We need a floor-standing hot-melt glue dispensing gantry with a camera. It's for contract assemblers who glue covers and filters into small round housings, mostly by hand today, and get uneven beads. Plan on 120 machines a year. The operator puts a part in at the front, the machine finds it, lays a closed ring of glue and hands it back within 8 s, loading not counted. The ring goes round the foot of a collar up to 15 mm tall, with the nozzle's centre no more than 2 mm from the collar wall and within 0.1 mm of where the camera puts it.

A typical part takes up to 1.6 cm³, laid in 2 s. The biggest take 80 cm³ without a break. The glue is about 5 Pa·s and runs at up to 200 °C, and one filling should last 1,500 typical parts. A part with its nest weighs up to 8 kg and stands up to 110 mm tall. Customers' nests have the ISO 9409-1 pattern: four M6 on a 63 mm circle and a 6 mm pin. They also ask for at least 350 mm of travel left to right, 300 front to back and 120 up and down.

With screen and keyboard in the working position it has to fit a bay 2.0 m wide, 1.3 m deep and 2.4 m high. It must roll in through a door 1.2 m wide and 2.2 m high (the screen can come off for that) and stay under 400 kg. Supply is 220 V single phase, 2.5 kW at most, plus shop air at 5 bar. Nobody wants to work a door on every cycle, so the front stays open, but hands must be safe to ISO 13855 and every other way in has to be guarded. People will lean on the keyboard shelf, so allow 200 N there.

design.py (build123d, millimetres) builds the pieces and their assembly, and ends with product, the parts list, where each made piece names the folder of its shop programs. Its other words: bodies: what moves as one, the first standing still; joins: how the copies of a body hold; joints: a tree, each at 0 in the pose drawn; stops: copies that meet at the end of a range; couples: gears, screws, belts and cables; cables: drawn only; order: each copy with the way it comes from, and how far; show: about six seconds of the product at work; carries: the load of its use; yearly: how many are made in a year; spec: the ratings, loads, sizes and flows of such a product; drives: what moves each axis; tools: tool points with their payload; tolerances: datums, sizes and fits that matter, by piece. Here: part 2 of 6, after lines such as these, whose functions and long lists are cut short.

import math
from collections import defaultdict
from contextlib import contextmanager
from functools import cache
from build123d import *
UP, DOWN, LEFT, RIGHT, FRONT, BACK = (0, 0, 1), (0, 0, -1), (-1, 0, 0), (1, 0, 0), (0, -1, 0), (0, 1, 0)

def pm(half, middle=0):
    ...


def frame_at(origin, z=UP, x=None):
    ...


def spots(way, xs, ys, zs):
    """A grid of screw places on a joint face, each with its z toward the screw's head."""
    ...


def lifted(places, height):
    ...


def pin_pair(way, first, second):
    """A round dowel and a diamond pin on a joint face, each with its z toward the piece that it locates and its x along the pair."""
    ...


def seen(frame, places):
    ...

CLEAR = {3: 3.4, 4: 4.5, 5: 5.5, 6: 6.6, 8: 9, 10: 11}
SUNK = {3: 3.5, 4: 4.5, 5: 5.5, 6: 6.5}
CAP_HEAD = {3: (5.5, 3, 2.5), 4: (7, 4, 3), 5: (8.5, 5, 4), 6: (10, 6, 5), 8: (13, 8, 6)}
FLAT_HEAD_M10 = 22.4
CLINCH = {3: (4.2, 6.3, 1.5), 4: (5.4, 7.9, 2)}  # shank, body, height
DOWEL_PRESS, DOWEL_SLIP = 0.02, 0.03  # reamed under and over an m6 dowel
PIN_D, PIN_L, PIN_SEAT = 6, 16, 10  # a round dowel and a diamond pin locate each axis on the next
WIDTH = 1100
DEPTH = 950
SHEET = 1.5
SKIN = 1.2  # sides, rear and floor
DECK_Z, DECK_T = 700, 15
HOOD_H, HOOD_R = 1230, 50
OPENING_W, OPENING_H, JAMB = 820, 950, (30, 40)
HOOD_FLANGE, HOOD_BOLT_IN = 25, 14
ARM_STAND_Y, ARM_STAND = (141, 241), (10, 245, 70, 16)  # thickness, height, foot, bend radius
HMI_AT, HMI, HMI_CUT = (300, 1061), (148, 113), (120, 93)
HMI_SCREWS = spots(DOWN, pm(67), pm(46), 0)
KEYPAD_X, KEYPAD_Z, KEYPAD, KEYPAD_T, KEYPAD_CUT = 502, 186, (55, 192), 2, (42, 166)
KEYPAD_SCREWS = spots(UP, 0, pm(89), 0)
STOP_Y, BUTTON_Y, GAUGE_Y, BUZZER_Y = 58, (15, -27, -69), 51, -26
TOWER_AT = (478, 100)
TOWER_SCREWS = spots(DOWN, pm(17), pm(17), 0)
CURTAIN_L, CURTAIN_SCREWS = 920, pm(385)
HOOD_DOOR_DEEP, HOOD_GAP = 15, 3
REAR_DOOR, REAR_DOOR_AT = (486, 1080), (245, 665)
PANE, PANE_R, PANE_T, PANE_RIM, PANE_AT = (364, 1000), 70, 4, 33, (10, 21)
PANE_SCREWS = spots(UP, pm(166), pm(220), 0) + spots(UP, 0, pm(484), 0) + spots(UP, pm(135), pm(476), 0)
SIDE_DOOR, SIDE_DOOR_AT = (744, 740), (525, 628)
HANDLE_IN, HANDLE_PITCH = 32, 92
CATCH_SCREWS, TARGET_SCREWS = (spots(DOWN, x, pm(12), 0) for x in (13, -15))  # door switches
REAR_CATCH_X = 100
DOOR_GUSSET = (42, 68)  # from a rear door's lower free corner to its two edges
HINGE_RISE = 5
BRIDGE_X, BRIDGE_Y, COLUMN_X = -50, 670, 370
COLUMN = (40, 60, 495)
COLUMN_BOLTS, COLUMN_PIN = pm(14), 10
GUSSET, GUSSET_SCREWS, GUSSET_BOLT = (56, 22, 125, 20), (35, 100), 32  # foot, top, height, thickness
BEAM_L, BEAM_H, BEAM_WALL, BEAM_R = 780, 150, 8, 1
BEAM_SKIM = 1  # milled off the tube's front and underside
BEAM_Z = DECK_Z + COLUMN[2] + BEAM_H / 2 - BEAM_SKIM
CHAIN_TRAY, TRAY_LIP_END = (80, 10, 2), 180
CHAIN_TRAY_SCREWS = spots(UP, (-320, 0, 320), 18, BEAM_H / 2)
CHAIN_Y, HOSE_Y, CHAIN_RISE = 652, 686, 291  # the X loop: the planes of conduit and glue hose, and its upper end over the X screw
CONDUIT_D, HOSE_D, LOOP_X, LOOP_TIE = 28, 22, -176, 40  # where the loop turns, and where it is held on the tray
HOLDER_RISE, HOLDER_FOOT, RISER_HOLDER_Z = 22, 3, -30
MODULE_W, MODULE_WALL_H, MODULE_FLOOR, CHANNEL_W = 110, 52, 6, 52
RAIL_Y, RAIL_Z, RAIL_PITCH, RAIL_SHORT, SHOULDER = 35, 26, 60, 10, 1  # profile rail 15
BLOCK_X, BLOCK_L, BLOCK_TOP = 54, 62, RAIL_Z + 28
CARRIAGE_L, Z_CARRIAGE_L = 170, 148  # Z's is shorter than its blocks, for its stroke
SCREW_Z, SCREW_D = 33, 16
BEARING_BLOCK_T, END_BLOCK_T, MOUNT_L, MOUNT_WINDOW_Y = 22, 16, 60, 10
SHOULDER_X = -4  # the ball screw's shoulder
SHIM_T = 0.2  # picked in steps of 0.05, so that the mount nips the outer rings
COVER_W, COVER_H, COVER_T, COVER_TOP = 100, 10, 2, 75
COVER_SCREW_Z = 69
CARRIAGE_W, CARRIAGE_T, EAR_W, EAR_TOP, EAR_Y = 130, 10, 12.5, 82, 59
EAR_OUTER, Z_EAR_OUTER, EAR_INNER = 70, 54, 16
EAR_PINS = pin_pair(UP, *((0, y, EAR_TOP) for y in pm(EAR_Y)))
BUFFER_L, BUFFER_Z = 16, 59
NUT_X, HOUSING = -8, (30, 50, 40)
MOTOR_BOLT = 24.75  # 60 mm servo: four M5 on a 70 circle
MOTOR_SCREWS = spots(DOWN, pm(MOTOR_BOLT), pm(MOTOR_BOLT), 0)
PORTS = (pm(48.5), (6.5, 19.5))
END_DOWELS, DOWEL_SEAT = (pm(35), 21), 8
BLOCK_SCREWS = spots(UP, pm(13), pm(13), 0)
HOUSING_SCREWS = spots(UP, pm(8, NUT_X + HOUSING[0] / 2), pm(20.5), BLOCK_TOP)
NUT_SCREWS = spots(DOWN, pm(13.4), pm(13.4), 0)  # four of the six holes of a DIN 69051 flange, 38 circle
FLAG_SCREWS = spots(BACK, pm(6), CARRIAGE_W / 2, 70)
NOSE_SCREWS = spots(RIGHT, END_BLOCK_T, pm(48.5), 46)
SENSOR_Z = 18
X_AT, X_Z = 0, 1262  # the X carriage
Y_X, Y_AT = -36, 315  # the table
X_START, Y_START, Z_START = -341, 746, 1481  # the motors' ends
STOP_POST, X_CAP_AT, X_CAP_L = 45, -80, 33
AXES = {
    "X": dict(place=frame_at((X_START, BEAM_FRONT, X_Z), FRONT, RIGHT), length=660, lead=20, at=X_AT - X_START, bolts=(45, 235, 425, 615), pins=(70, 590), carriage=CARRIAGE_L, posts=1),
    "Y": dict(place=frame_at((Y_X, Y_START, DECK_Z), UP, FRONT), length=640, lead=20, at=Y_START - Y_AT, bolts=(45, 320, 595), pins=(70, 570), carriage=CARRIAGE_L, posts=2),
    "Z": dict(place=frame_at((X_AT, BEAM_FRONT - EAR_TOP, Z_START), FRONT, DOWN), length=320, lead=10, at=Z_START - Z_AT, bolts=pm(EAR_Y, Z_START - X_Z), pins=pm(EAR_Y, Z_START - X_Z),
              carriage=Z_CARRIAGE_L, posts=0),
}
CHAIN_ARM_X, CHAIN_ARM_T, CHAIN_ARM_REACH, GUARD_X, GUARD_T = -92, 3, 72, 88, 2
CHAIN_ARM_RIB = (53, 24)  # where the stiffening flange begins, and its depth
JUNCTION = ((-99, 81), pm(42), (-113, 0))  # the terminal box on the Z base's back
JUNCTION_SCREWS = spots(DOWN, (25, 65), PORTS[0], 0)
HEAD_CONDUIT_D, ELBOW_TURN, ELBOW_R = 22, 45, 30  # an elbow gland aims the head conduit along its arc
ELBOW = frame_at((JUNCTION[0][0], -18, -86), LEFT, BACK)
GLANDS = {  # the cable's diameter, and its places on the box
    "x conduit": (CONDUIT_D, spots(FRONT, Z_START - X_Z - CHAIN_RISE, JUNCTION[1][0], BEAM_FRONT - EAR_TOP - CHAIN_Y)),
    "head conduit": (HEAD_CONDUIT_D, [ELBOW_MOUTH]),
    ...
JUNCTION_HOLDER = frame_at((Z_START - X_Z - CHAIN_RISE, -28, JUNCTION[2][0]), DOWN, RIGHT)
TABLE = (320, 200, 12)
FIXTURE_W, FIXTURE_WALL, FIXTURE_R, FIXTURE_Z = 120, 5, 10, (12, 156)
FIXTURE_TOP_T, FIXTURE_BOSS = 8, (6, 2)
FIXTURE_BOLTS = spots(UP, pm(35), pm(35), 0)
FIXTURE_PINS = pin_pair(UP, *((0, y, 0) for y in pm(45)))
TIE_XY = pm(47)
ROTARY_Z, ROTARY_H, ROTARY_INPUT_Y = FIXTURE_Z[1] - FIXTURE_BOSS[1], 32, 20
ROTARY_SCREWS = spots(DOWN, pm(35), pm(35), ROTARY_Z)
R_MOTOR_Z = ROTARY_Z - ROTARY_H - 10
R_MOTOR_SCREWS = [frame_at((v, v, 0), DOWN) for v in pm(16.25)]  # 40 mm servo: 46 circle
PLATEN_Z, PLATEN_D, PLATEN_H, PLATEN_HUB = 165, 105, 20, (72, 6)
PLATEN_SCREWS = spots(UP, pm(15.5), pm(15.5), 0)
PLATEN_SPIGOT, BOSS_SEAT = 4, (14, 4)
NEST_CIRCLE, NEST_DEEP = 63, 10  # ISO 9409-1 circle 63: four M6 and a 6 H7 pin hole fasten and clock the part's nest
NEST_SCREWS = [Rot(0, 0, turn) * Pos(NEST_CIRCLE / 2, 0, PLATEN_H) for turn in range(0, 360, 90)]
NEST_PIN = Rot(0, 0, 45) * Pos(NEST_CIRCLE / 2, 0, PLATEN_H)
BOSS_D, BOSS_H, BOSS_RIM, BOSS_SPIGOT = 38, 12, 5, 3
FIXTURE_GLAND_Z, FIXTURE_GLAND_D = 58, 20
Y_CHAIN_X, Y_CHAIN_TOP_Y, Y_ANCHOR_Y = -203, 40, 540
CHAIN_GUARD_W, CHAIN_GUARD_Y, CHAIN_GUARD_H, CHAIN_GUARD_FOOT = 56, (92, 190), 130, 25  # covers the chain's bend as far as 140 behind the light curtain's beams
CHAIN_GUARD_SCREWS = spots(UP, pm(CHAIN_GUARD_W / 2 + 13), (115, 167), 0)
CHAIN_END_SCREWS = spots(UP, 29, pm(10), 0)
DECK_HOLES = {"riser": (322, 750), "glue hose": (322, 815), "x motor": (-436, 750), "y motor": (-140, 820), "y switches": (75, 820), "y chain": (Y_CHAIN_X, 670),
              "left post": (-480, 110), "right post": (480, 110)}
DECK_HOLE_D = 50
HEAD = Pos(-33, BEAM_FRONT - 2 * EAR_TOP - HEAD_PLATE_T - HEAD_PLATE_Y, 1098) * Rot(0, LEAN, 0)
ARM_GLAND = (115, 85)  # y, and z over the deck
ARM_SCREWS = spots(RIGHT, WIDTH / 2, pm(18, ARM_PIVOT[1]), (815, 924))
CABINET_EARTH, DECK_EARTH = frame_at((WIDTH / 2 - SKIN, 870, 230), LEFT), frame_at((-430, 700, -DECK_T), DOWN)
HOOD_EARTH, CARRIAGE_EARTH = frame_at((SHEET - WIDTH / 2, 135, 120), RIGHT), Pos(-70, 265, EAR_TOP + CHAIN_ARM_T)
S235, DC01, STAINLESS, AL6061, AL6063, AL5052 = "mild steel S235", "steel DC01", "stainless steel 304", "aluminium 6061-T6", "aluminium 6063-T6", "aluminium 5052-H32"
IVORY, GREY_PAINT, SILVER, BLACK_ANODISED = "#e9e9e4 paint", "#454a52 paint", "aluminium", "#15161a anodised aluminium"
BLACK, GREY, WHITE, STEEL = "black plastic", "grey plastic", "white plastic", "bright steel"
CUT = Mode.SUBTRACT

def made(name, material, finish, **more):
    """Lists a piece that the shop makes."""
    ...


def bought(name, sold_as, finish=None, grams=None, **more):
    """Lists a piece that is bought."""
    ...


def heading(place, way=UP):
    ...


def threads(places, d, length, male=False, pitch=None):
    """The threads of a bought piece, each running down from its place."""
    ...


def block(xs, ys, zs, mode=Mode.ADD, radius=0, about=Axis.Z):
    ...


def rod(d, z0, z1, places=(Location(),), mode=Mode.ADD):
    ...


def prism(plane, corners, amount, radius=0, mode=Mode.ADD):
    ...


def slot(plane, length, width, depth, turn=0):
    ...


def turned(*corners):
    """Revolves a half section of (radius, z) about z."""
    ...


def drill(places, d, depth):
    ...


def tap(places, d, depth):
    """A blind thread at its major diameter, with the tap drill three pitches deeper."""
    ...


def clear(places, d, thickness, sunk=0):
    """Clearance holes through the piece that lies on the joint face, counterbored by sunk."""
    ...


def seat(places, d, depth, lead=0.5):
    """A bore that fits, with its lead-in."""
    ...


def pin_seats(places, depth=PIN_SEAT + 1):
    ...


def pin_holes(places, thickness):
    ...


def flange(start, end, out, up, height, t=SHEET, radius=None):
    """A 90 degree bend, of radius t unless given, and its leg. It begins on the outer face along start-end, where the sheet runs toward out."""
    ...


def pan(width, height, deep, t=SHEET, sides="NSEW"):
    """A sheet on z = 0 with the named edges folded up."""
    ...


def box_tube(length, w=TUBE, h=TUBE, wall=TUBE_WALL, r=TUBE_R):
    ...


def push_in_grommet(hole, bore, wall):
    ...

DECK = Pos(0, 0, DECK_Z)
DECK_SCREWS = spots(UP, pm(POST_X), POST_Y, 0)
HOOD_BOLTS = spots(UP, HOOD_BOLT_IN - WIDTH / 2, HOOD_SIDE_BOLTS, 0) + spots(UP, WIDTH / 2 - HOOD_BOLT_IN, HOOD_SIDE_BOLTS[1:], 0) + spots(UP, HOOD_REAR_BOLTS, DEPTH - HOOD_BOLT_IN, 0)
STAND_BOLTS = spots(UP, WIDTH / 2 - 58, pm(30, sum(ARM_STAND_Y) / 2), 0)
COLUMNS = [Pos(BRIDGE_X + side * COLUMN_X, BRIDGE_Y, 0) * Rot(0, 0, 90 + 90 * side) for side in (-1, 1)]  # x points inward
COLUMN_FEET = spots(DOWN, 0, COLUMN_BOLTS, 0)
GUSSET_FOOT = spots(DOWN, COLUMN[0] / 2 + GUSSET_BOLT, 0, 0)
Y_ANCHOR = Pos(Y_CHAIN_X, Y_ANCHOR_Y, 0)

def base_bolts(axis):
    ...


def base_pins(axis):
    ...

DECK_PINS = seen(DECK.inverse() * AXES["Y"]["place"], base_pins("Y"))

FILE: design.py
@made("Deck", AL6061, SILVER)
def make_deck():
    with BuildPart() as deck:
        block(pm(WIDTH / 2), (0, DEPTH), (-DECK_T, 0), radius=2)
        with Locations(*DECK_SCREWS):
            CounterSinkHole(CLEAR[10] / 2, FLAT_HEAD_M10 / 2, counter_sink_angle=90)
        drill(HOOD_BOLTS + seen(DECK.inverse() * AXES["Y"]["place"], base_bolts("Y")), 6, DECK_T)
        drill(seen(Y_ANCHOR, CHAIN_END_SCREWS), 5, DECK_T)
        drill(seen(Pos(Y_CHAIN_X, 0, 0), CHAIN_GUARD_SCREWS), 5, DECK_T)
        for column in COLUMNS:
            clear(seen(column, COLUMN_FEET), 8, DECK_T)
            clear(seen(column, GUSSET_FOOT), 6, DECK_T)
        pin_seats(COLUMNS + DECK_PINS, DECK_T)
        drill(STAND_BOLTS, 8, DECK_T)
        drill([DECK_EARTH], 4, DECK_T)
        drill([Pos(*at) for at in DECK_HOLES.values()], DECK_HOLE_D, DECK_T)
    return deck.part


@bought("Deck grommet", "push-in cable grommet 50, bore 44", "#8c8c8c rubber", 14, material="rubber")
def make_deck_grommet():
    return push_in_grommet(DECK_HOLE_D, 44, DECK_T)


# ================================================================ Hood

REAR_OPENING = (pm(REAR_DOOR_AT[0] + REAR_DOOR[0] / 2 + HOOD_GAP), pm(REAR_DOOR[1] / 2 + HOOD_GAP, REAR_DOOR_AT[1]))
SIDE_OPENING = (pm(SIDE_DOOR[0] / 2 + HOOD_GAP, SIDE_DOOR_AT[0]), pm(SIDE_DOOR[1] / 2 + HOOD_GAP, SIDE_DOOR_AT[1]))
REAR_CATCHES = {side: [frame_at((side * REAR_CATCH_X, DEPTH - SHEET, z), FRONT, way) for z, way in zip(REAR_OPENING[1], (DOWN, UP))] for side in (-1, 1)}  # both free corners
SIDE_CATCHES = {side: frame_at((side * (WIDTH / 2 - SHEET), SIDE_OPENING[0][0], SIDE_DOOR_AT[1]), (-side, 0, 0), FRONT) for side in (-1, 1)}
REAR_DOORS = {side: frame_at((side * REAR_DOOR_AT[0], DEPTH, REAR_DOOR_AT[1]), FRONT, RIGHT) for side in (-1, 1)}
SIDE_DOORS = {side: frame_at((side * WIDTH / 2, *SIDE_DOOR_AT), (-side, 0, 0), FRONT) for side in (-1, 1)}
HMI_PLACE = frame_at((HMI_AT[0], 0, HMI_AT[1]), FRONT, RIGHT)
KEYPADS = {side: frame_at((side * KEYPAD_X, 0, KEYPAD_Z), FRONT, RIGHT) for side in (-1, 1)}
TOWER = Pos(*TOWER_AT, HOOD_H)


@made("Hood front", DC01, IVORY)
def make_hood_front():
    with BuildPart() as hood:
        with BuildSketch(Plane.YZ):  # front and roof are one sheet, rolled over the top edge
            with Locations((HOOD_R, HOOD_H - HOOD_R)):
                Circle(HOOD_R)
                Circle(HOOD_R - SHEET, mode=CUT)
                Rectangle(HOOD_R, HOOD_R, align=(Align.MAX, Align.MIN), mode=Mode.INTERSECT)
            Rectangle(SHEET, HOOD_H - HOOD_R, align=Align.MIN)
            with Locations((HOOD_R, HOOD_H - SHEET)):
                Rectangle(DEPTH - HOOD_R, SHEET, align=Align.MIN)
        extrude(amount=WIDTH / 2, both=True)
        block(pm(OPENING_W / 2), (0, SHEET), (-10, OPENING_H), CUT, 2, Axis.Y)
        block(pm(HMI_CUT[0] / 2, HMI_AT[0]), (0, SHEET), pm(HMI_CUT[1] / 2, HMI_AT[1]), CUT, 2, Axis.Y)
        clear(seen(HMI_PLACE, HMI_SCREWS), 3, SHEET)
        for side, keypad in KEYPADS.items():
            block(pm(KEYPAD_CUT[0] / 2, side * KEYPAD_X), (0, SHEET), pm(KEYPAD_CUT[1] / 2, KEYPAD_Z), CUT, 4, Axis.Y)
            drill(seen(keypad, KEYPAD_SCREWS), CLINCH[3][0], SHEET)
        drill([TOWER], 16, SHEET)
        clear(seen(TOWER, TOWER_SCREWS), 4, SHEET)
    return hood.part


def hood_side(side):
    outer, inner = side * WIDTH / 2, side * (WIDTH / 2 - SHEET)
    with BuildPart() as wall:
        block((outer, inner), (SHEET, DEPTH - SHEET), (2 * SHEET, HOOD_H - SHEET))
        fillet(wall.edges().filter_by(Axis.X).group_by(Axis.Z)[-1].sort_by(Axis.Y)[0], HOOD_R - SHEET)
        flange((outer, 2 * HOOD_FLANGE if side < 0 else ARM_STAND_Y[1] + 10, 2 * SHEET), (outer, DEPTH - 2 * HOOD_FLANGE, 2 * SHEET), DOWN, (-side, 0, 0), HOOD_FLANGE)
        block((outer, inner), *SIDE_OPENING, CUT, 3, Axis.X)
        clear(HOOD_BOLTS, 6, SHEET)
        clear(seen(SIDE_CATCHES[side], CATCH_SCREWS), 3, SHEET)
        if side > 0:
            drill(seen(DECK.inverse(), ARM_SCREWS), CLEAR[6], SHEET)
            drill(spots(RIGHT, outer, *ARM_GLAND), 22.4, SHEET)  # the monitor's cables
        else:
            drill([HOOD_EARTH], CLEAR[4], SHEET)
    return wall.part


@made("Hood left side", DC01, IVORY)
def make_hood_left_side():
    return hood_side(-1)


@made("Hood right side", DC01, IVORY)
def make_hood_right_side():
    return hood_side(1)


@made("Hood rear", DC01, IVORY)
def make_hood_rear():
    with BuildPart() as wall:
        block(pm(WIDTH / 2), (DEPTH - SHEET, DEPTH), (2 * SHEET, HOOD_H - SHEET))
        reach = WIDTH / 2 - 2 * HOOD_FLANGE
        flange((-reach, DEPTH, 2 * SHEET), (reach, DEPTH, 2 * SHEET), DOWN, FRONT, HOOD_FLANGE)
        block(REAR_OPENING[0], (DEPTH - SHEET, DEPTH), REAR_OPENING[1], CUT, 3, Axis.Y)
        clear(HOOD_BOLTS, 6, SHEET)
        for catch in REAR_CATCHES[-1] + REAR_CATCHES[1]:
            clear(seen(catch, CATCH_SCREWS), 3, SHEET)
    return wall.part


def return_angle(length):
    """Stiffens an edge of the opening: along x, lying on z = 0, its leg on y = 0."""
    block(pm(length / 2), (2 * SHEET, JAMB[0]), (0, SHEET))
    flange((-length / 2, 2 * SHEET, 0), (length / 2, 2 * SHEET, 0), FRONT, UP, JAMB[1])


JAMB_SCREWS = spots(FRONT, CURTAIN_SCREWS, SHEET, 24)


@made("Jamb", DC01, IVORY)
def make_jamb():
    with BuildPart() as jamb:
        return_angle(OPENING_H)
        drill(lifted(JAMB_SCREWS, SHEET), 5.5, SHEET)  # room to aim the light curtain
    return jamb.part


@made("Lintel", DC01, IVORY)
def make_lintel():
    with BuildPart() as lintel:
        return_angle(OPENING_W + 2 * JAMB[0])
    return lintel.part


@made("Arm stand", S235, IVORY)
def make_arm_stand():
    (t, high, foot, r), x = ARM_STAND, WIDTH / 2 - SHEET
    with BuildPart() as stand:  # takes the monitor's moment past the thin wall into the deck
        block((x - t, x), ARM_STAND_Y, (r + t, high))
        flange(*((x, y, r + t) for y in ARM_STAND_Y), DOWN, LEFT, foot, t, r)
        drill(seen(DECK.inverse(), lifted(ARM_SCREWS, -SHEET)), 6, t)
        clear(STAND_BOLTS, 8, t)
    return stand.part


def handle_screws(x):
    return spots(UP, x, pm(HANDLE_PITCH / 2), 0)


def rear_door(side):
    with BuildPart() as door:
        pan(*REAR_DOOR, HOOD_DOOR_DEEP)
        x, y = side * PANE_AT[0], PANE_AT[1]
        block(pm(PANE[0] / 2 - PANE_RIM, x), pm(PANE[1] / 2 - PANE_RIM, y), (0, SHEET), CUT, PANE_R - 20)
        drill(seen(Pos(x, y, SHEET), PANE_SCREWS), CLINCH[3][0], SHEET)
        for catch in REAR_CATCHES[side]:
            clear(seen(REAR_DOORS[side].inverse() * catch, TARGET_SCREWS), 3, SHEET)
        clear(handle_screws(-side * (REAR_DOOR[0] / 2 - HANDLE_IN)), 4, SHEET)
    return door.part


@made("Left rear door", DC01, IVORY)
def make_left_rear_door():
    return rear_door(-1)


@made("Right rear door", DC01, IVORY)
def make_right_rear_door():
    return rear_door(1)


@made("Door gusset", DC01, IVORY)
def make_door_gusset():
    near, far = DOOR_GUSSET
    with BuildPart() as gusset:  # ties the two flanges of a door's corner together
        prism(Plane.XY, [(near, 0), (far, 0), (0, far), (0, near)], SHEET)
    return gusset.part


@made("Side door", DC01, IVORY)
def make_side_door():
    with BuildPart() as door:
        pan(*SIDE_DOOR, HOOD_DOOR_DEEP)
        clear(handle_screws(SIDE_DOOR[0] / 2 - HANDLE_IN), 4, SHEET)
        clear(seen(SIDE_DOORS[1].inverse() * SIDE_CATCHES[1], TARGET_SCREWS), 3, SHEET)
    return door.part


@made("Window pane", "acrylic", "#59627d plastic")
def make_window_pane():
    with BuildPart() as pane:  # tinted; the wide holes let it grow
        block(pm(PANE[0] / 2), pm(PANE[1] / 2), (0, PANE_T), radius=PANE_R)
        drill(lifted(PANE_SCREWS, PANE_T), 6, PANE_T)
    return pane.part


@made("Window frame", DC01, GREY_PAINT)
def make_window_frame():
    with BuildPart() as frame:
        block(pm(PANE[0] / 2), pm(PANE[1] / 2), (0, SKIN), radius=PANE_R)
        block(pm(PANE[0] / 2 - PANE_RIM), pm(PANE[1] / 2 - PANE_RIM), (0, SKIN), CUT, PANE_R - 20)
        clear(PANE_SCREWS, 3, SKIN)
    return frame.part


HINGE = "weld-on butt hinge 50 x 48"


@bought("Hinge fixed leaf", HINGE, IVORY, 45, material=S235)
def make_hinge_fixed_leaf():
    with BuildPart() as leaf:
        block((5.5, 24), (0, 3), pm(25))
        for zs in ((-25, -12), (12, 25)):
            rod(9.6, *zs, [Pos(0, HINGE_RISE)])
            block((2, 6), (0.2, 3), zs)
        rod(5, -25, 25, [Pos(0, HINGE_RISE)])
    return leaf.part


@bought("Hinge moving leaf", HINGE, IVORY, 30, material=S235)
def make_hinge_moving_leaf():
    with BuildPart() as leaf:
        block((-24, -5.5), (0, 3), pm(25))
        block((-6, -2), (0.2, 3), pm(11.9))
        rod(9.6, -11.9, 11.9, [Pos(0, HINGE_RISE)])
        rod(5.1, -12, 12, [Pos(0, HINGE_RISE)], CUT)
    return leaf.part


@bought("Door switch", "coded safety door switch with magnetic latch 40 N, two channels, 24 V 1 W", WHITE, 45, threads=threads(CATCH_SCREWS, 3, 8))
def make_door_switch():
    with BuildPart() as switch:  # the door's edge stops on its arm
        block((3, 19), pm(20), (0, 21), radius=2)
        block((-23, 19), pm(7), (HOOD_DOOR_DEEP - SHEET, 21))
        drill(CATCH_SCREWS, 3, 8)
    return switch.part


@bought("Door target", "coded target with latching magnet for a safety door switch", WHITE, 20, threads=threads(TARGET_SCREWS, 3, 8))
def make_door_target():
    with BuildPart() as target:
        block((-23, -7), pm(20), (0, HOOD_DOOR_DEEP - SHEET - 0.5), radius=2)
        drill(TARGET_SCREWS, 3, 8)
    return target.part


@bought("Bow handle", "bow handle 92 centres, M4", "chrome", 55, material="zinc", threads=threads(handle_screws(0), 4, 9))
def make_bow_handle():
    with BuildPart() as handle:
        block(pm(6), pm(HANDLE_PITCH / 2 + 7), (-34, 0))
        fillet(handle.edges().filter_by(Axis.X).group_by(Axis.Z)[0], 14)
        block(pm(6), pm(HANDLE_PITCH / 2 - 6), (-25, 10), CUT, 7, Axis.X)
        drill(handle_screws(0), 4, 9)
    return handle.part


def keypad_plate(holes):
    with BuildPart() as plate:
        block(pm(KEYPAD[0] / 2), pm(KEYPAD[1] / 2), (0, KEYPAD_T), radius=3)
        clear(KEYPAD_SCREWS, 3, KEYPAD_T)
        for y, d in holes:
            drill([Pos(0, y, KEYPAD_T)], d, KEYPAD_T)
    return plate.part


@made("Left button plate", AL5052, BLACK_ANODISED)
def make_left_button_plate():
    return keypad_plate([(GAUGE_Y, 22.4), (BUZZER_Y, 22.4)])


@made("Right button plate", AL5052, BLACK_ANODISED)
def make_right_button_plate():
    return keypad_plate([(STOP_Y, 22.4), *((y, 19.3) for y in BUTTON_Y)])


BARREL_M22 = threads([Location()], 22, 13, True, 1.5)


def barrel_22(depth):
    rod(22, -13, 0)
    rod(20, -depth, -13)


STOP_BUTTON = "emergency stop button M22, 32 mm mushroom, latching, 2 NC, 24 V 3 A"


@bought("Stop button body", STOP_BUTTON, BLACK, 40, threads=BARREL_M22)
def make_stop_button_body():
    with BuildPart() as body:
        barrel_22(45)
        rod(29.5, 0, 8)
    return body.part


@bought("Stop button head", STOP_BUTTON, "#d8141e plastic", 9)
def make_stop_button_head():
    with BuildPart() as head:
        rod(32, 13, 27)
        fillet(head.edges().group_by(Axis.Z)[-1], 7)
        rod(18, 8, 13)
    return head.part


@bought("Push button", "stainless push button switch M19, domed, 1 NO, 24 V 2 A", "stainless steel", 25, threads=threads([Location()], 19, 16, True, 1))
def make_push_button():
    with BuildPart() as button:
        turned((0, -30), (8.5, -30), (8.5, -16), (9.5, -16), (9.5, 0), (11.5, 0), (11.5, 1.2), (10.5, 2), (7.6, 2), (7.6, 1), (7.2, 1), (7.2, 3.5), (6.5, 4), (0, 4))
    return button.part


GAUGE = "digital air pressure switch 24 V, 0 to 1 MPa, 22 mm panel mount"


@bought("Pressure switch", GAUGE, WHITE, 40, threads=BARREL_M22)
def make_pressure_switch():
    with BuildPart() as switch:
        barrel_22(35)
        block(pm(19), pm(17), (0, 8), radius=2)
        block(pm(13), (-8, 10), (7, 8), CUT)
        block(pm(14), (-9, 11), (5.5, 7), CUT)
    return switch.part


@bought("Pressure readout", GAUGE, BLACK, 2)
def make_pressure_readout():
    with BuildPart() as readout:
        block(pm(14), (-9, 11), (5.5, 7))
    return readout.part


@bought("Buzzer", "panel buzzer 22 mm, 24 V 0.5 W, metal face", "stainless steel", 35, threads=BARREL_M22)
def make_buzzer():
    with BuildPart() as buzzer:
        barrel_22(35)
        turned((0, 0), (18, 0), (18, 4), (16, 6), (0, 6))
        drill([Pos(0, 0, 6), *(Rot(0, 0, a) * Pos(r, 0, 6) for r, step in ((5, 60), (11, 30)) for a in range(0, 360, step))], 2, 2)
    return buzzer.part


TOUCH_PANEL = "touch panel 4.3 inch, 24 V 5 W"


@bought("Touch panel", TOUCH_PANEL, BLACK, 280, threads=threads(HMI_SCREWS, 3, 5.5))
def make_touch_panel():
    with BuildPart() as panel:
        block(pm(HMI[0] / 2), pm(HMI[1] / 2), (0, 7), radius=2)
        block(pm(HMI_CUT[0] / 2 - 0.5), pm(HMI_CUT[1] / 2 - 0.5), (-32, 0), radius=2)
        block(pm(HMI[0] / 2), pm(40), (6.6, 7), CUT)
        block(pm(54), pm(31), (5.5, 7), CUT)
        block(pm(56), pm(33), (4, 5.5), CUT)
        drill(HMI_SCREWS, 3, 5.5)
    return panel.part


@bought("Touch screen", TOUCH_PANEL, "#252c44 plastic", 20)
def make_touch_screen():
    with BuildPart() as screen:
        block(pm(56), pm(33), (4, 5.5))
    return screen.part


SIGNAL_TOWER = "three-colour LED signal tower 24 V 3 W, folding foot"


@bought("Tower pole", SIGNAL_TOWER, WHITE, 160, threads=threads(TOWER_SCREWS, 4, 7))
def make_tower_pole():
    with BuildPart() as pole:
        turned((0, -5), (7.8, -5), (7.8, 0), (32, 0), (32, 22), (27, 28), (16, 30), (16, 74), (12, 78), (12, 126), (20, 132), (20, 140), (0, 140))
        drill(TOWER_SCREWS, 4, 7)
    return pole.part


@bought("Tower lamp", SIGNAL_TOWER, "#c9cbd8 plastic", 60)
def make_tower_lamp():
    with BuildPart() as lamp:
        rod(40, 140, 205)
        fillet(lamp.edges().group_by(Axis.Z)[-1], 5)
    return lamp.part


@bought("Light curtain", "safety light curtain bar 920, type 4, 14 mm resolution, 15 ms, 24 V 3 W", "#d9b21c paint", 700, threads=threads(JAMB_SCREWS, 4, 8))
def make_light_curtain():
    with BuildPart() as bar:  # behind the jamb
        block(pm(CURTAIN_L / 2), (SHEET, 29), (10, JAMB[1] - 1))
        block(pm(CURTAIN_L / 2), (8, 29), (10, 58))
        drill(JAMB_SCREWS, 4, 8)
    return bar.part


# ================================================================ Bridge

GUSSET_BOLTS = spots(LEFT, COLUMN[0] / 2, 0, GUSSET_SCREWS)
BEAM = Pos(BRIDGE_X, BRIDGE_Y, BEAM_Z)
BEAM_BOLTS = spots(UP, pm(COLUMN_X), COLUMN_BOLTS, BEAM_SKIM - BEAM_H / 2)
BEAM_PINS = pin_pair(UP, *((x, 0, BEAM_SKIM - BEAM_H / 2) for x in pm(COLUMN_X - COLUMN_PIN)))
X_BASE_PINS = seen(BEAM.inverse() * AXES["X"]["place"], base_pins("X"))
TRAY_HOLDERS = spots(UP, LOOP_TIE - BRIDGE_X, (CHAIN_Y - BRIDGE_Y, HOSE_Y - BRIDGE_Y), BEAM_H / 2)
RISER_HOLDER = frame_at((DECK_HOLES["riser"][0] - BRIDGE_X, COLUMN[1] / 2, RISER_HOLDER_Z), BACK, RIGHT)


@made("Column", AL6061, SILVER)
def make_column():
    with BuildPart() as column:
        block(pm(COLUMN[0] / 2), pm(COLUMN[1] / 2), (0, COLUMN[2]))
        tap(COLUMN_FEET + spots(UP, 0, COLUMN_BOLTS, COLUMN[2]), 8, 20)
        drill([Rot(180, 0, 0)], 6 + DOWEL_SLIP, 14)
        pin_seats([Pos(COLUMN_PIN, 0, COLUMN[2])])
        clear(GUSSET_BOLTS, 6, COLUMN[0], SUNK[6])
    return column.part


@made("Gusset", AL6061, SILVER)
def make_gusset():
    foot, top, high, thick = GUSSET
    x = COLUMN[0] / 2
    with BuildPart() as gusset:
        prism(Plane.XZ.offset(-thick / 2), [(x, 0), (x + foot, 0), (x + foot, 18), (x + top, high), (x, high)], thick)
        tap(GUSSET_BOLTS + GUSSET_FOOT, 6, 14)
    return gusset.part


@made("Beam", AL6061, "#8d9096 anodised aluminium")
def make_beam():
    with BuildPart() as beam:
        box_tube(BEAM_L, COLUMN[1], BEAM_H, BEAM_WALL, BEAM_R)
        block(pm(BEAM_L / 2), (BEAM_SKIM - COLUMN[1] / 2, COLUMN[1]), (BEAM_SKIM - BEAM_H / 2, BEAM_H), Mode.INTERSECT)  # the seats of X base and columns
        clear(BEAM_BOLTS, 8, BEAM_WALL - BEAM_SKIM)
        pin_holes(BEAM_PINS, BEAM_WALL - BEAM_SKIM)
        drill(lifted(BEAM_BOLTS, BEAM_H - BEAM_SKIM), 15, BEAM_WALL)  # for the key
        drill(seen(BEAM.inverse() * AXES["X"]["place"], base_bolts("X")), 6, BEAM_WALL - BEAM_SKIM)
        pin_seats(X_BASE_PINS, BEAM_WALL - BEAM_SKIM)
        drill([*CHAIN_TRAY_SCREWS, *TRAY_HOLDERS, RISER_HOLDER], 4, BEAM_WALL)
    return beam.part


CHAIN_TRAY_AT = Pos(0, -5, BEAM_H / 2)


@made("Chain tray", AL5052, SILVER)
def make_chain_tray():
    with BuildPart() as tray:
        pan(BEAM_L, *CHAIN_TRAY, "NS")
        block((TRAY_LIP_END, BEAM_L), (CHAIN_TRAY[0] / 2 - 2 * CHAIN_TRAY[2], CHAIN_TRAY[0]), (0, CHAIN_TRAY[1]), CUT)  # conduit and hose come in here
        clear(seen(CHAIN_TRAY_AT.inverse(), CHAIN_TRAY_SCREWS + TRAY_HOLDERS), 4, CHAIN_TRAY[2])
    return tray.part


@cache
def make_holder(d):
    with BuildPart() as holder:  # what it grips runs along y; its lid is left off
        block(pm(d / 2 + 3), pm(8), (0, HOLDER_RISE + 0.4 * d), radius=2, about=Axis.Y)
        rod(d, -8, 8, spots(BACK, 0, 0, HOLDER_RISE), CUT)
        clear([Location()], 4, HOLDER_RISE, HOLDER_RISE - HOLDER_FOOT)
    return holder.part


bought("Conduit holder", "conduit holder 28 with locking rib and lid, one screw M4", BLACK, 9, material="PA6")
bought("Hose holder", "hose holder 22 with lid, one screw M4", BLACK, 8, material="PA6")


# ================================================================ Screw modules

SCREW_AXIS = frame_at((0, 0, SCREW_Z), RIGHT, BACK)  # z along the ball screw, x across the module

MOTOR_FACE = -BEARING_BLOCK_T - MOUNT_L
MOUNT_SCREWS = spots(UP, pm(MOTOR_BOLT), pm(MOTOR_BOLT), -BEARING_BLOCK_T)


def travel(axis):
    """The carriage's middle when it lies on either buffer."""
    stand = AXES[axis]["carriage"] / 2 + BUFFER_L
    return stand, AXES[axis]["length"] - stand - AXES[axis]["posts"] * STOP_POST


def rail_holes(length):
    count = (length - 32) // RAIL_PITCH + 1
    return [RAIL_PITCH * (k - (count - 1) / 2) for k in range(count)]


def rail_screws(length):
    return spots(UP, [length / 2 + x for x in rail_holes(length)], pm(RAIL_Y), RAIL_Z)


def sensor_screws(axis):
    """Limit, home and limit."""
    low, high = travel(axis)
    return spots(BACK, (low - 8, low + 20, high + 8), MODULE_W / 2, SENSOR_Z)


def cover_screws(xs):
    return [place for side in (-1, 1) for place in spots((0, side, 0), xs, side * (COVER_W / 2 - COVER_T), COVER_SCREW_Z)]


def base_section(under=0):
    """The extrusion, as outline and voids in (y, z), with stock on the rail seats; under is the stock on its underside."""
    half = [(MODULE_W / 2, -under), (MODULE_W / 2, MODULE_WALL_H), (MODULE_W / 2 - 2.5, MODULE_WALL_H), (MODULE_W / 2 - 2.5, RAIL_Z + SHOULDER), (CHANNEL_W / 2, RAIL_Z + SHOULDER), (CHANNEL_W / 2, MODULE_FLOOR)]
    return half + [(-y, z) for y, z in half[::-1]], [[(side * y, z) for y, z in ((30, 4), (42, 4), (42, 16), (30, 16))] for side in (-1, 1)]


def module_base(axis):
    length, (outline, voids) = AXES[axis]["length"], base_section()
    with BuildPart() as base:
        prism(Plane.YZ, outline, length)
        for void in voids:
            prism(Plane.YZ, void, length, mode=CUT)
        block((0, length), (-RAIL_Y - 8, RAIL_Y + 7.5), (RAIL_Z, RAIL_Z + SHOULDER), CUT)  # the first rail lies against its shoulder, the second floats
        drill(rail_screws(length), 4, 10)
        clear(base_bolts(axis), 6, MODULE_FLOOR)
        pin_holes(base_pins(axis), MODULE_FLOOR)
        if axis == "Z":
            tap(JUNCTION_SCREWS, 5, 10)
        for way, x in ((LEFT, 0), (RIGHT, length)):
            tap(spots(way, x, *PORTS), 5, 12)
            drill(spots(way, x, *END_DOWELS), 4 - DOWEL_PRESS, DOWEL_SEAT + 1)
        tap(sensor_screws(axis), 3, 8)
    return base.part


@made("X base", AL6063, SILVER)
def make_x_base():
    return module_base("X")


@made("Y base", AL6063, SILVER)
def make_y_base():
    return module_base("Y")


@made("Z base", AL6063, SILVER)
def make_z_base():
    return module_base("Z")


def cover_section():
    y, z = COVER_W / 2, COVER_TOP
    half = [(y, z), (y, z - COVER_H), (y - COVER_T, z - COVER_H), (y - COVER_T, z - COVER_T)]
    return half + [(-y, z) for y, z in half[::-1]]


def cover_span(axis):
    return X_CAP_AT if axis == "X" else -BEARING_BLOCK_T, AXES[axis]["length"] + END_BLOCK_T


def cover_screw_places(axis):
    return cover_screws([-BEARING_BLOCK_T / 2, AXES[axis]["length"] + END_BLOCK_T / 2])


CAP_SCREWS = cover_screws(X_CAP_AT + 9)


def module_cover(axis):
    start, end = cover_span(axis)
    with BuildPart() as cover:
        prism(Plane.YZ.offset(start), cover_section(), end - start)
        clear(cover_screw_places(axis) + CAP_SCREWS * (axis == "X"), 3, COVER_T)
    return cover.part


@made("X cover", AL6063, SILVER)
def make_x_cover():
    return module_cover("X")


@made("Y cover", AL6063, SILVER)
def make_y_cover():
    return module_cover("Y")


@made("Z cover", AL6063, BLACK_ANODISED)
def make_z_cover():
    return module_cover("Z")


@made("X cover cap", AL6061, SILVER)
def make_x_cover_cap():
    with BuildPart() as cap:
        block((X_CAP_AT - X_CAP_L, X_CAP_AT - 0.5), pm(COVER_W / 2), (COVER_TOP - COVER_H, COVER_TOP))
        block((X_CAP_AT - 0.5, X_CAP_AT + 18), pm(COVER_W / 2 - COVER_T), (COVER_TOP - COVER_H, COVER_TOP - COVER_T))
        for side in (-1, 1):  # reliefs for the cutter
            block((X_CAP_AT - 0.5, X_CAP_AT + 5), (side * (COVER_W / 2 - 5), side * COVER_W), (COVER_TOP - COVER_H, COVER_TOP), CUT, 2.7)
        tap(CAP_SCREWS, 3, 8)
    return cap.part


def end_plate(x0, x1, way):
    """What both ends of a module share; way points away from the base."""
    top, inner = COVER_TOP - COVER_T, COVER_W / 2 - COVER_T
    half = [(MODULE_W / 2, 0), (MODULE_W / 2, MODULE_WALL_H), (inner, MODULE_WALL_H + 7), (inner, top)]
    with BuildSketch(Plane.YZ.offset(x0)) as outline:
        Polygon(*half, *((-y, z) for y, z in half[::-1]), align=None)
        fillet(outline.vertices().group_by(Axis.Y)[2], 8)
    extrude(outline.sketch, x1 - x0, dir=RIGHT)
    clear(spots(way, 0, *PORTS), 5, x1 - x0, SUNK[5])
    drill(lifted(spots(way, 0, *END_DOWELS), x1 - x0), 4 + DOWEL_SLIP, x1 - x0)
    tap(cover_screws((x0 + x1) / 2), 3, 8)
    tap(spots([-v for v in way], 0, 0, BUFFER_Z), 5, 10)


@made("Bearing block", AL6061, SILVER)
def make_bearing_block():
    with BuildPart() as plate:
        end_plate(-BEARING_BLOCK_T, 0, LEFT)
        outside = spots(LEFT, -BEARING_BLOCK_T, 0, SCREW_Z)
        seat(outside, 28, BEARING_BLOCK_T + SHOULDER_X)  # two 7001 bearings and the mount's spigot
        drill(outside, 23, BEARING_BLOCK_T)
        clear(seen(SCREW_AXIS, MOUNT_SCREWS), 5, BEARING_BLOCK_T, SUNK[5])
    return plate.part


@made("End block", AL6061, SILVER)
def make_end_block():
    with BuildPart() as plate:
        end_plate(0, END_BLOCK_T, RIGHT)
        seat(spots(LEFT, 0, 0, SCREW_Z), 26, 13.5)  # the 6000 bearing floats here
        tap(NOSE_SCREWS, 4, 8)
    return plate.part


def motor_mount(length, spigot):
    """z runs from the motor's flange to the bearings, whose outer rings the spigot clamps."""
    with BuildPart() as mount:
        block(pm(30), pm(30), (0, length), radius=3)
        turned((0, length), (spigot / 2 - 0.015, length), (spigot / 2 - 0.015, length + 2 - SHIM_T), (0, length + 2 - SHIM_T))
        seat([Rot(180, 0, 0)], 50, 4)  # the servo's 50 mm pilot
        drill([Rot(180, 0, 0)], 38, length - 5)
        rod(spigot - 5, 0, length + 2, mode=CUT)
        block(pm(15.5), (MOUNT_WINDOW_Y, 30), (15, 50), CUT, 5.5, Axis.Y)  # reaches the coupling's screws
        tap(MOTOR_SCREWS + spots(UP, pm(MOTOR_BOLT), pm(MOTOR_BOLT), length), 5, 12)
    return mount.part


@made("Motor mount", AL6061, BLACK_ANODISED)
def make_motor_mount():
    return motor_mount(MOUNT_L, 28)


NUT_PLACE = Pos(NUT_X, 0, 0) * SCREW_AXIS


@made("Nut housing", AL6061, SILVER)
def make_nut_housing():
    with BuildPart() as housing:
        block((NUT_X, NUT_X + HOUSING[0]), pm(HOUSING[1] / 2), (BLOCK_TOP - HOUSING[2], BLOCK_TOP))
        seat([NUT_PLACE * Rot(180, 0, 0)], 28, HOUSING[0])
        tap(seen(NUT_PLACE, NUT_SCREWS), 5, 12)
        tap(HOUSING_SCREWS, 5, 13)
    return housing.part


EAR_SCREWS, Z_EAR_SCREWS, INNER_EAR_SCREWS = (spots(UP, pm(x), pm(EAR_Y), EAR_TOP) for x in (EAR_OUTER, Z_EAR_OUTER, EAR_INNER))
CARRIAGE_SCREWS = [place for at in spots(UP, pm(BLOCK_X), pm(RAIL_Y), BLOCK_TOP) for place in seen(at, BLOCK_SCREWS)]


def module_carriage(length, ear_screws):
    ends = pm(length / 2)
    with BuildPart() as carriage:
        block(ends, pm(CARRIAGE_W / 2), (BLOCK_TOP, EAR_TOP))
        block(ends, pm(CARRIAGE_W / 2 - EAR_W), (BLOCK_TOP + CARRIAGE_T, EAR_TOP), CUT)  # the cover passes between the ears
        clear(CARRIAGE_SCREWS, 4, CARRIAGE_T, SUNK[4])
        clear(HOUSING_SCREWS, 5, CARRIAGE_T, SUNK[5])
        tap(ear_screws, 6, 13)
        pin_seats(EAR_PINS)
        tap(FLAG_SCREWS, 3, 8)
    return carriage.part


@made("Carriage", AL6061, SILVER)
def make_carriage():
    return module_carriage(CARRIAGE_L, EAR_SCREWS + INNER_EAR_SCREWS)


@made("Z carriage", AL6061, SILVER)
def make_z_carriage():
    return module_carriage(Z_CARRIAGE_L, Z_EAR_SCREWS)


@made("Sensor flag", DC01, "zinc steel")
def make_sensor_flag():
    with BuildPart() as flag:
        block(pm(12), (CARRIAGE_W / 2, CARRIAGE_W / 2 + SHEET), (40, 76), radius=2, about=Axis.Y)
        clear(FLAG_SCREWS, 3, SHEET)
    return flag.part


@made("Y nose plate", AL5052, SILVER)
def make_y_nose_plate():
    with BuildPart() as plate:
        half = [(MODULE_W / 2, 0.5), (MODULE_W / 2, 41), (CARRIAGE_W / 2 + 2, 41), (CARRIAGE_W / 2 + 2, COVER_TOP)]
        prism(Plane.YZ.offset(END_BLOCK_T), half + [(-y, z) for y, z in half[::-1]], 2, 1.5)
        clear(NOSE_SCREWS, 4, 2)
    return plate.part


@made("Chain arm", AL5052, "#77797e anodised aluminium")
def make_chain_arm():
    t, top = CHAIN_ARM_T, EAR_TOP + CHAIN_ARM_T
    with BuildPart() as arm:  # keeps the head's leads out of the X loop, and carries the carriage's earth stud
        block((CHAIN_ARM_X + 2 * t, -MODULE_W / 2 - 2), (-EAR_Y - 12, CHAIN_RISE + 36), (EAR_TOP, top))
        flange(*((CHAIN_ARM_X + 2 * t, y, top) for y in (CHAIN_ARM_RIB[0], CHAIN_RISE + 36)), LEFT, DOWN, CHAIN_ARM_REACH, t)
        block((CHAIN_ARM_X, CHAIN_ARM_X + t), (0, CHAIN_RISE - 36), (top - CHAIN_ARM_RIB[1], -MODULE_W), CUT, 4, Axis.X)
        drill([CARRIAGE_EARTH], CLEAR[4], t)
        clear(EAR_SCREWS, 6, t)
    return arm.part


@made("Z guard", AL5052, SILVER)
def make_z_guard():
    t, ys = GUARD_T, (Z_START - AXES["Z"]["length"] - END_BLOCK_T - X_Z, Z_START - X_Z)
    with BuildPart() as guard:
        block((MODULE_W / 2 + 2, GUARD_X - 2 * t), ys, (EAR_TOP, EAR_TOP + t))
        flange(*((GUARD_X - 2 * t, y, EAR_TOP) for y in ys), RIGHT, UP, COVER_TOP, t)
        clear(EAR_SCREWS, 6, t)
    return guard.part


def rail_bar(length, width, waist, high, play=0):
    w, n = width / 2 + play, waist / 2 + play
    half = [(w, -play), (w, 0.45 * high), (n, 0.58 * high), (n, 0.68 * high), (w, 0.8 * high), (w, high + play)]
    prism(Plane.YZ.offset(-length / 2), half + [(-y, z) for y, z in half[::-1]], length, mode=CUT if play else Mode.ADD)


@cache
def make_rail(base_length):
    with BuildPart() as rail:
        rail_bar(base_length - RAIL_SHORT, 15, 11, 15)
        with Locations(*((x, 0, 15) for x in rail_holes(base_length))):
            CounterBoreHole(2.25, 3.75, 5.3)
    return rail.part


@bought("Rail block", "profile rail carriage block 15, standard, preloaded, 11.4 kN", "ground steel", 180, material="bearing steel", threads=threads(lifted(BLOCK_SCREWS, 28), 4, 5.5))
def make_rail_block():
    with BuildPart() as carriage:
        block(pm(19.7), pm(17), (4.3, 28))
        block(pm(30.7), pm(16.5), (4.3, 26.8))  # end caps and wipers
        rail_bar(BLOCK_L, 15, 11, 15, 0.1)
        drill(lifted(BLOCK_SCREWS, 28), 4, 5.5)
    return carriage.part


@cache
def make_ball_screw(length):
    with BuildPart() as screw:  # z = 0 at the base's motor end; the ball thread is plain
        r, s = SCREW_D / 2, SHOULDER_X
        turned((0, s - 41), (5, s - 41), (5, s - 26), (6, s - 26), (6, s), (r, s), (r, length), (7, length + 1), (5, length + 1), (5, length + 9),
               (4.8, length + 9), (4.8, length + 10.1), (5, length + 10.1), (5, length + 12), (0, length + 12))
    return screw.part


@cache
def make_ball_nut():
    with BuildPart() as nut:
        rod(48, -10, 0)
        block(pm(24), pm(20), (-10, 0), Mode.INTERSECT)
        turned((0, 0), (13.99, 0), (13.99, 44), (13, 45), (0, 45))
        rod(SCREW_D + 0.4, -10, 45, mode=CUT)
        clear(NUT_SCREWS, 5, 10)
    return nut.part


for _axis, _a in AXES.items():
    _screw = f"ball screw and nut 16 x {_a['lead']}, C5, thread {_a['length']} long, 10.8 kN"
    bought(f"{_axis} rail", f"profile rail 15, {_a['length'] - RAIL_SHORT} long", "ground steel", round(1.45 * (_a["length"] - RAIL_SHORT)), material="bearing steel")
    bought(f"{_axis} ball screw", _screw, STEEL, round(1.45 * _a["length"] + 40), material="bearing steel", threads=threads([Pos(0, 0, SHOULDER_X - 15)], 12, 11, True, 1))
    bought(f"{_axis} ball nut", _screw, "grey steel", 230, material="bearing steel")
for _name, _sold in (("Thrust 7001", "angular contact ball bearing 7001, 12 x 28 x 8"), ("Thrust 7000", "angular contact ball bearing 7000, 10 x 26 x 8"),
                     ("Floating bearing", "sealed deep groove ball bearing 6000-2RS, 10 x 26 x 8")):
    bought(f"{_name} inner ring", _sold, STEEL, 7, material="bearing steel")
    bought(f"{_name} outer ring", _sold, STEEL, 14, material="bearing steel")
bought("Shim 28", "shim ring DIN 988 20 x 28 x 0.2", STEEL, 0.5, material="spring steel")
bought("Shim 26", "shim ring DIN 988 19 x 26 x 0.2", STEEL, 0.4, material="spring steel")
bought("Circlip", "shaft circlip DIN 471 10 x 1, groove 9.6 x 1.1", "blackened spring steel", 0.427, material="spring steel")
bought("Lock nut M12", "bearing lock nut M12 x 1 with locking screw", "blackened steel", 9, material="steel", threads=threads([Pos(0, 0, 8)], 12, 8, pitch=1))
bought("Lock nut M10", "bearing lock nut M10 x 1 with locking screw", "blackened steel", 7, material="steel", threads=threads([Pos(0, 0, 8)], 10, 8, pitch=1))

HUB_L, HUB_Z, CLAMP_GRIP = 12, 4, 3.5
COUPLING_L = 35


def clamp_screw(bore, z):
    """Where the screw of a slit hub bears."""
    return frame_at((bore / 2 + 3.5, CLAMP_GRIP, z + HUB_L / 2), BACK)


def slit_hub(bore, z):
    block((0, 20), pm(0.5), (z, z + HUB_L), CUT)
    rod(6, 0, 15, [clamp_screw(bore, z)], CUT)
    drill([clamp_screw(bore, z)], CLEAR[3], CLAMP_GRIP)
    drill([clamp_screw(bore, z)], 3, 20)


def hub_threads(*hubs):
    return threads([clamp_screw(*hub) * Pos(0, 0, -CLAMP_GRIP - 0.5) for hub in hubs], 3, 6.5)


def coupling_hubs(bore):
    return (14, 0), (bore, COUPLING_L - HUB_L)


bought("Axis coupling", "clamping disc coupling 30 x 35, bores 14 and 10, 4 N m", SILVER, 45, material="aluminium", threads=hub_threads(*coupling_hubs(10)))
bought("Plunger coupling", "clamping disc coupling 30 x 35, bores 14 and 8, 8 N m", "#d9b8a4 anodised aluminium", 45, material="aluminium", threads=hub_threads(*coupling_hubs(8)))


@cache
def make_coupling(bore):
    with BuildPart() as coupling:  # the motor's end is z = 0
        far = COUPLING_L - HUB_L
        turned((7, 0), (15, 0), (15, HUB_L), (13, HUB_L), (13, far), (15, far), (15, COUPLING_L), (bore / 2, COUPLING_L), (bore / 2, far), (7.5, far), (7.5, HUB_L), (7, HUB_L))
        for hub in coupling_hubs(bore):
            slit_hub(*hub)
    return coupling.part


@cache
def make_input_hub(bore, length):
    """A reducer's clamping input with its first gear, whose teeth are not drawn."""
    with BuildPart() as hub:
        rod(bore + 14, 0, HUB_L)
        rod(bore + 6, HUB_L, length)
        rod(bore, 0, length, mode=CUT)
        slit_hub(bore, 0)
    return hub.part


@cache
def make_servo(size, length):
    """The flange is z = 0, the shaft points to +z."""
    shaft, pilot, flange_t, notch, bolts, screw = (14, 50, 7, 19.5, MOTOR_SCREWS, 5) if size == 60 else (8, 30, 5, 12, R_MOTOR_SCREWS, 4)
    with BuildPart() as case:
        block(pm(size / 2), pm(size / 2), (-flange_t, 0), radius=3)
        block(pm(size / 2), pm(notch), (-length, 0))
        block(pm(notch), pm(size / 2), (-length, 0))
        rod(size - 2, -length, 0)
        for place in bolts:
            rod(CAP_HEAD[screw][0] + 1.5, flange_t, length, [place], CUT)
        block(pm(notch - 8), (size / 2 - 0.5, size / 2), (9 - length, -flange_t - 9), CUT, 2, Axis.Y)  # the rating plate's bed
        rod(pilot - 0.02, 0, 2.5)
        rod(shaft + 0.1, -length + 5, 3, mode=CUT)
        clear(bolts, screw, flange_t)
    return case.part


@cache
def make_servo_shaft(size, length):
    with BuildPart() as shaft:
        d, reach = (14, 30) if size == 60 else (8, 25)
        rod(d, -length + 5.1, reach)
        chamfer(shaft.edges().sort_by(Axis.Z)[-1], 0.5)
    return shaft.part


@cache
def make_encoder(size):
    with BuildPart() as cap:
        block(pm(size / 2), pm(size / 2), (-ENCODER_L, 0))
        chamfer(cap.edges().filter_by(Axis.Z), size / 5 + 6)
    return cap.part


ENCODER_L = 18
SERVOS = {  # frame size, length without the encoder, grams, finish, name
    "Axis": (60, 73, 1100, SILVER, "AC servo motor 60 mm, 220 V 400 W, 1.27 N m, 3000 rpm, 17 bit absolute encoder"),
    "Z": (60, 112, 1500, "black paint", "AC servo motor 60 mm, 220 V 400 W, 1.27 N m, 3000 rpm, 17 bit absolute encoder, 24 V spring brake 1.5 N m"),
    "Plunger": (60, 61, 800, SILVER, "AC servo motor 60 mm, 220 V 200 W, 0.64 N m, 3000 rpm, 17 bit absolute encoder"),
    "R": (40, 55, 450, "black paint", "AC servo motor 40 mm, 220 V 100 W, 0.32 N m, 3000 rpm, 17 bit absolute encoder"),
}
for _name, (_size, _length, _grams, _finish, _sold) in SERVOS.items():
    bought(f"{_name} servo", _sold, _finish, 0.85 * _grams)
    bought(f"{_name} servo shaft", _sold, STEEL, material="steel")
    bought(f"{_name} servo encoder", _sold, BLACK, 0.08 * _grams)


@bought("Buffer", "rubber buffer 12 x 16, stud M5", "black rubber", 5, material="rubber", threads=threads([Location()], 5, 8, True))
def make_buffer():
    with BuildPart() as buffer:
        turned((0, -8), (2.5, -8), (2.5, 0), (6, 0), (6, BUFFER_L - 2), (5, BUFFER_L), (0, BUFFER_L))
    return buffer.part


@bought("Proximity sensor", "inductive proximity limit and home switch 12 x 9 x 40, 24 V", BLACK, 12)
def make_proximity_sensor():
    with BuildPart() as sensor:
        block(pm(6), (-8, 32), (0, 9), radius=1)
        clear([Location()], 3, 9, SUNK[3])
    return sensor.part


@bought("Carriage junction box", "terminal box 180 x 84 x 113 with 64 terminals, a partition between 230 V and signals, and cable glands", BLACK, 850, threads=threads([JUNCTION_HOLDER], 4, 9))
def make_carriage_junction_box():
    with BuildPart() as box:
        block(*JUNCTION, radius=4)
        block((15, 75), pm(MODULE_W / 2), (-3, 0), radius=4)  # its fixing lugs
        with BuildSketch(Plane(ELBOW)) as elbow:
            Circle(1.4 * HEAD_CONDUIT_D / 2)
        revolve(elbow.sketch, Axis((ELBOW * Pos(ELBOW_R, 0, 0)).position, heading(ELBOW, BACK)), ELBOW_TURN)
        for d, places in GLANDS.values():
            rod(1.4 * d, 0, 6, places)
            rod(d, 0, 6, places, CUT)
        clear(JUNCTION_SCREWS, 5, 3)
        drill([JUNCTION_HOLDER], 4, 9)
    return box.part


@bought("Chain end", "end bracket for cable chain 15 x 35, bend radius 47", BLACK, 40)
def make_chain_end():
    with BuildPart() as end:
        block((-16, 18), pm(20), (0, 35), radius=3, about=Axis.Y)
        block((10, 38), pm(20), (0, 6))
        block(pm(12.5), pm(20), (10, 29), CUT, 3, Axis.Y)  # the leads run through, or leave at the side
        block((0, 18), (-12, 16), (10, 29), CUT, 3, Axis.X)
        clear(CHAIN_END_SCREWS, 5, 6)
    return end.part


# ================================================================ Table and rotary fixture

TABLE_PLACE = Pos(Y_X, Y_AT, DECK_Z + EAR_TOP + TABLE[2])
TABLE_SCREWS = spots(UP, pm(EAR_Y), pm(EAR_OUTER), -TABLE[2])
TABLE_PINS = pin_pair(UP, *((x, 0, -TABLE[2]) for x in pm(EAR_Y)))
CHAIN_HEAD = Pos(Y_CHAIN_X - Y_X, Y_CHAIN_TOP_Y, 0)
TIE_SCREWS = spots(UP, TIE_XY, TIE_XY, FIXTURE_Z[0] + FIXTURE_BOSS[0])
R_MOTOR = Pos(0, ROTARY_INPUT_Y, R_MOTOR_Z)
FIXTURE_GLAND = frame_at((-FIXTURE_W / 2, 20, FIXTURE_GLAND_Z), LEFT)


@made("Chain guard", DC01, IVORY)
def make_chain_guard():
    (front, rear), high, x = CHAIN_GUARD_Y, CHAIN_GUARD_H, CHAIN_GUARD_W / 2
    start = front + 2 * SHEET
    with BuildPart() as guard:  # open at the back, where the chain runs in
        block(pm(x - 2 * SHEET), (start, rear), (high - SHEET, high))
        flange(*((u, start, high) for u in pm(x - 2 * SHEET)), FRONT, DOWN, high - 1)
        for side in (-1, 1):
            flange(*((side * (x - 2 * SHEET), y, high) for y in (start, rear)), (side, 0, 0), DOWN, high - 2 * SHEET)
            flange(*((side * (x - SHEET), y, 2 * SHEET) for y in (start, rear)), DOWN, (side, 0, 0), CHAIN_GUARD_FOOT)
        clear(CHAIN_GUARD_SCREWS, 5, SHEET)
    return guard.part


@made("Table", AL6061, SILVER)
def make_table():
    with BuildPart() as table:
        block(pm(TABLE[0] / 2), pm(TABLE[1] / 2), (-TABLE[2], 0), radius=3)
        clear(TABLE_SCREWS, 6, TABLE[2], SUNK[6])
        pin_holes(TABLE_PINS, TABLE[2])
        drill(FIXTURE_BOLTS, 6, TABLE[2])
        pin_seats(FIXTURE_PINS, TABLE[2])
        drill(seen(CHAIN_HEAD, CHAIN_END_SCREWS), 5, TABLE[2])
    return table.part


def fixture_plate(zs, boss):
    """A plate with a register for the housing."""
    block(pm(FIXTURE_W / 2 - 2), pm(FIXTURE_W / 2 - 2), zs, radius=FIXTURE_R - 2)
    inside = pm(FIXTURE_W / 2 - FIXTURE_WALL - 0.4)
    block(inside, inside, boss, radius=FIXTURE_R - FIXTURE_WALL)


@made("Fixture base", AL6061, BLACK_ANODISED)
def make_fixture_base():
    high = FIXTURE_Z[0] + FIXTURE_BOSS[0]
    with BuildPart() as base:
        fixture_plate((0, FIXTURE_Z[0]), (FIXTURE_Z[0], high))
        clear(FIXTURE_BOLTS, 6, high, high - 6)
        pin_holes(FIXTURE_PINS, high)
        drill(TIE_SCREWS, 6, high)
    return base.part


@made("Fixture housing", AL6063, SILVER)
def make_fixture_housing():
    with BuildPart() as housing:
        block(pm(FIXTURE_W / 2), pm(FIXTURE_W / 2), FIXTURE_Z, radius=FIXTURE_R)
        block(pm(FIXTURE_W / 2 - FIXTURE_WALL), pm(FIXTURE_W / 2 - FIXTURE_WALL), FIXTURE_Z, CUT, FIXTURE_R - FIXTURE_WALL)
        for x in pm(26):
            slot(Plane((x, -FIXTURE_W / 2, 109), RIGHT, FRONT), 14, 5.5, FIXTURE_WALL, 90)  # vents
        drill([FIXTURE_GLAND], FIXTURE_GLAND_D, FIXTURE_WALL)
    return housing.part


@bought("Housing grommet", "push-in cable grommet 20, bore 16", "black rubber", 1.5, material="rubber")
def make_housing_grommet():
    return push_in_grommet(FIXTURE_GLAND_D, 16, FIXTURE_WALL)


@made("Fixture top", AL6061, BLACK_ANODISED)
def make_fixture_top():
    top, thick = FIXTURE_Z[1] + FIXTURE_TOP_T, FIXTURE_TOP_T + FIXTURE_BOSS[1]
    with BuildPart() as plate:
        fixture_plate((FIXTURE_Z[1], top), (ROTARY_Z, FIXTURE_Z[1]))
        drill([Pos(0, 0, top)], 62, thick)
        clear(spots(UP, TIE_XY, TIE_XY, ROTARY_Z), 6, thick, 6)
        drill(ROTARY_SCREWS, 6, thick)
    return plate.part


@made("Platen", AL6061, "#10261f anodised aluminium")
def make_platen():
    hub, step = PLATEN_HUB[0] / 2, PLATEN_HUB[1]
    with BuildPart() as platen:  # the hub covers the bearing against drips
        turned((0, -PLATEN_SPIGOT), (9.48, -PLATEN_SPIGOT), (9.98, 0.5 - PLATEN_SPIGOT), (9.98, 0), (hub, 0), (hub, step), (PLATEN_D / 2, step), (PLATEN_D / 2, PLATEN_H - 1), (PLATEN_D / 2 - 1, PLATEN_H), (0, PLATEN_H))
        drill([Pos(0, 0, PLATEN_H)], *BOSS_SEAT)
        drill([Pos(0, 0, PLATEN_H)], 6, PLATEN_H + PLATEN_SPIGOT)
        clear(PLATEN_SCREWS, 4, PLATEN_H, 7)
        tap(NEST_SCREWS, 6, NEST_DEEP)
        drill([NEST_PIN], PIN_D, NEST_DEEP)
    return platen.part


@made("Centre boss", STAINLESS, "stainless steel")
def make_centre_boss():
    with BuildPart() as boss:  # centres the part, or the nest that the user makes for it
        r = BOSS_SEAT[0] / 2 - 0.03
        turned((0, -BOSS_SPIGOT), (r - 0.5, -BOSS_SPIGOT), (r, 0.5 - BOSS_SPIGOT), (r, 0), (BOSS_D / 2, 0), (BOSS_D / 2, BOSS_RIM), (BOSS_D / 2 - 7, BOSS_H), (0, BOSS_H))
        clear([Pos(0, 0, -BOSS_SPIGOT)], 6, BOSS_H + BOSS_SPIGOT, SUNK[6])
    return boss.part


ROTARY = "hollow rotary platform 85, reducer 10:1, crossed roller bearing, home sensor, 10 N m"


@bought("Rotary platform case", ROTARY, "black paint", 600, threads=threads(seen(R_MOTOR, R_MOTOR_SCREWS), 4, 9))
def make_rotary_platform_case():
    with BuildPart() as case:
        block(pm(42.5), pm(42.5), (ROTARY_Z - ROTARY_H, ROTARY_Z), radius=6)
        block(pm(20), pm(20, ROTARY_INPUT_Y), (R_MOTOR_Z, ROTARY_Z - ROTARY_H), radius=2)
        drill([Pos(0, 0, ROTARY_Z)], 58.1, 14.1)
        rod(30, 0, 3, [R_MOTOR], CUT)
        rod(24.5, 0, 17, [R_MOTOR], CUT)
        rod(14.1, 0, 30, [R_MOTOR], CUT)
        rod(7, 0, 45, [R_MOTOR * clamp_screw(8, HUB_Z)], CUT)  # for the key
        drill(lifted(ROTARY_SCREWS, ROTARY_H), 6.5, ROTARY_H)
        drill(seen(R_MOTOR, R_MOTOR_SCREWS), 4, 9)
    return case.part


@bought("Rotary platform output", ROTARY, STEEL, 380, material="steel", threads=threads(lifted(PLATEN_SCREWS, PLATEN_Z), 4, 9))
def make_rotary_platform_output():
    with BuildPart() as output:
        rod(58, ROTARY_Z - 14, PLATEN_Z)
        drill([Pos(0, 0, PLATEN_Z)], 20, 25)
        drill(lifted(PLATEN_SCREWS, PLATEN_Z), 4, 9)
    return output.part


bought("Rotary platform pinion", ROTARY, STEEL, 35, material="steel", threads=hub_threads((8, 0)))


# ================================================================ Glue head

Z_CARRIAGE = AXES["Z"]["place"] * Pos(AXES["Z"]["at"], 0, 0)
HEAD_PLATE_BOLTS, HEAD_PLATE_PINS = (seen(HEAD.inverse() * Z_CARRIAGE, places) for places in (Z_EAR_SCREWS, EAR_PINS))
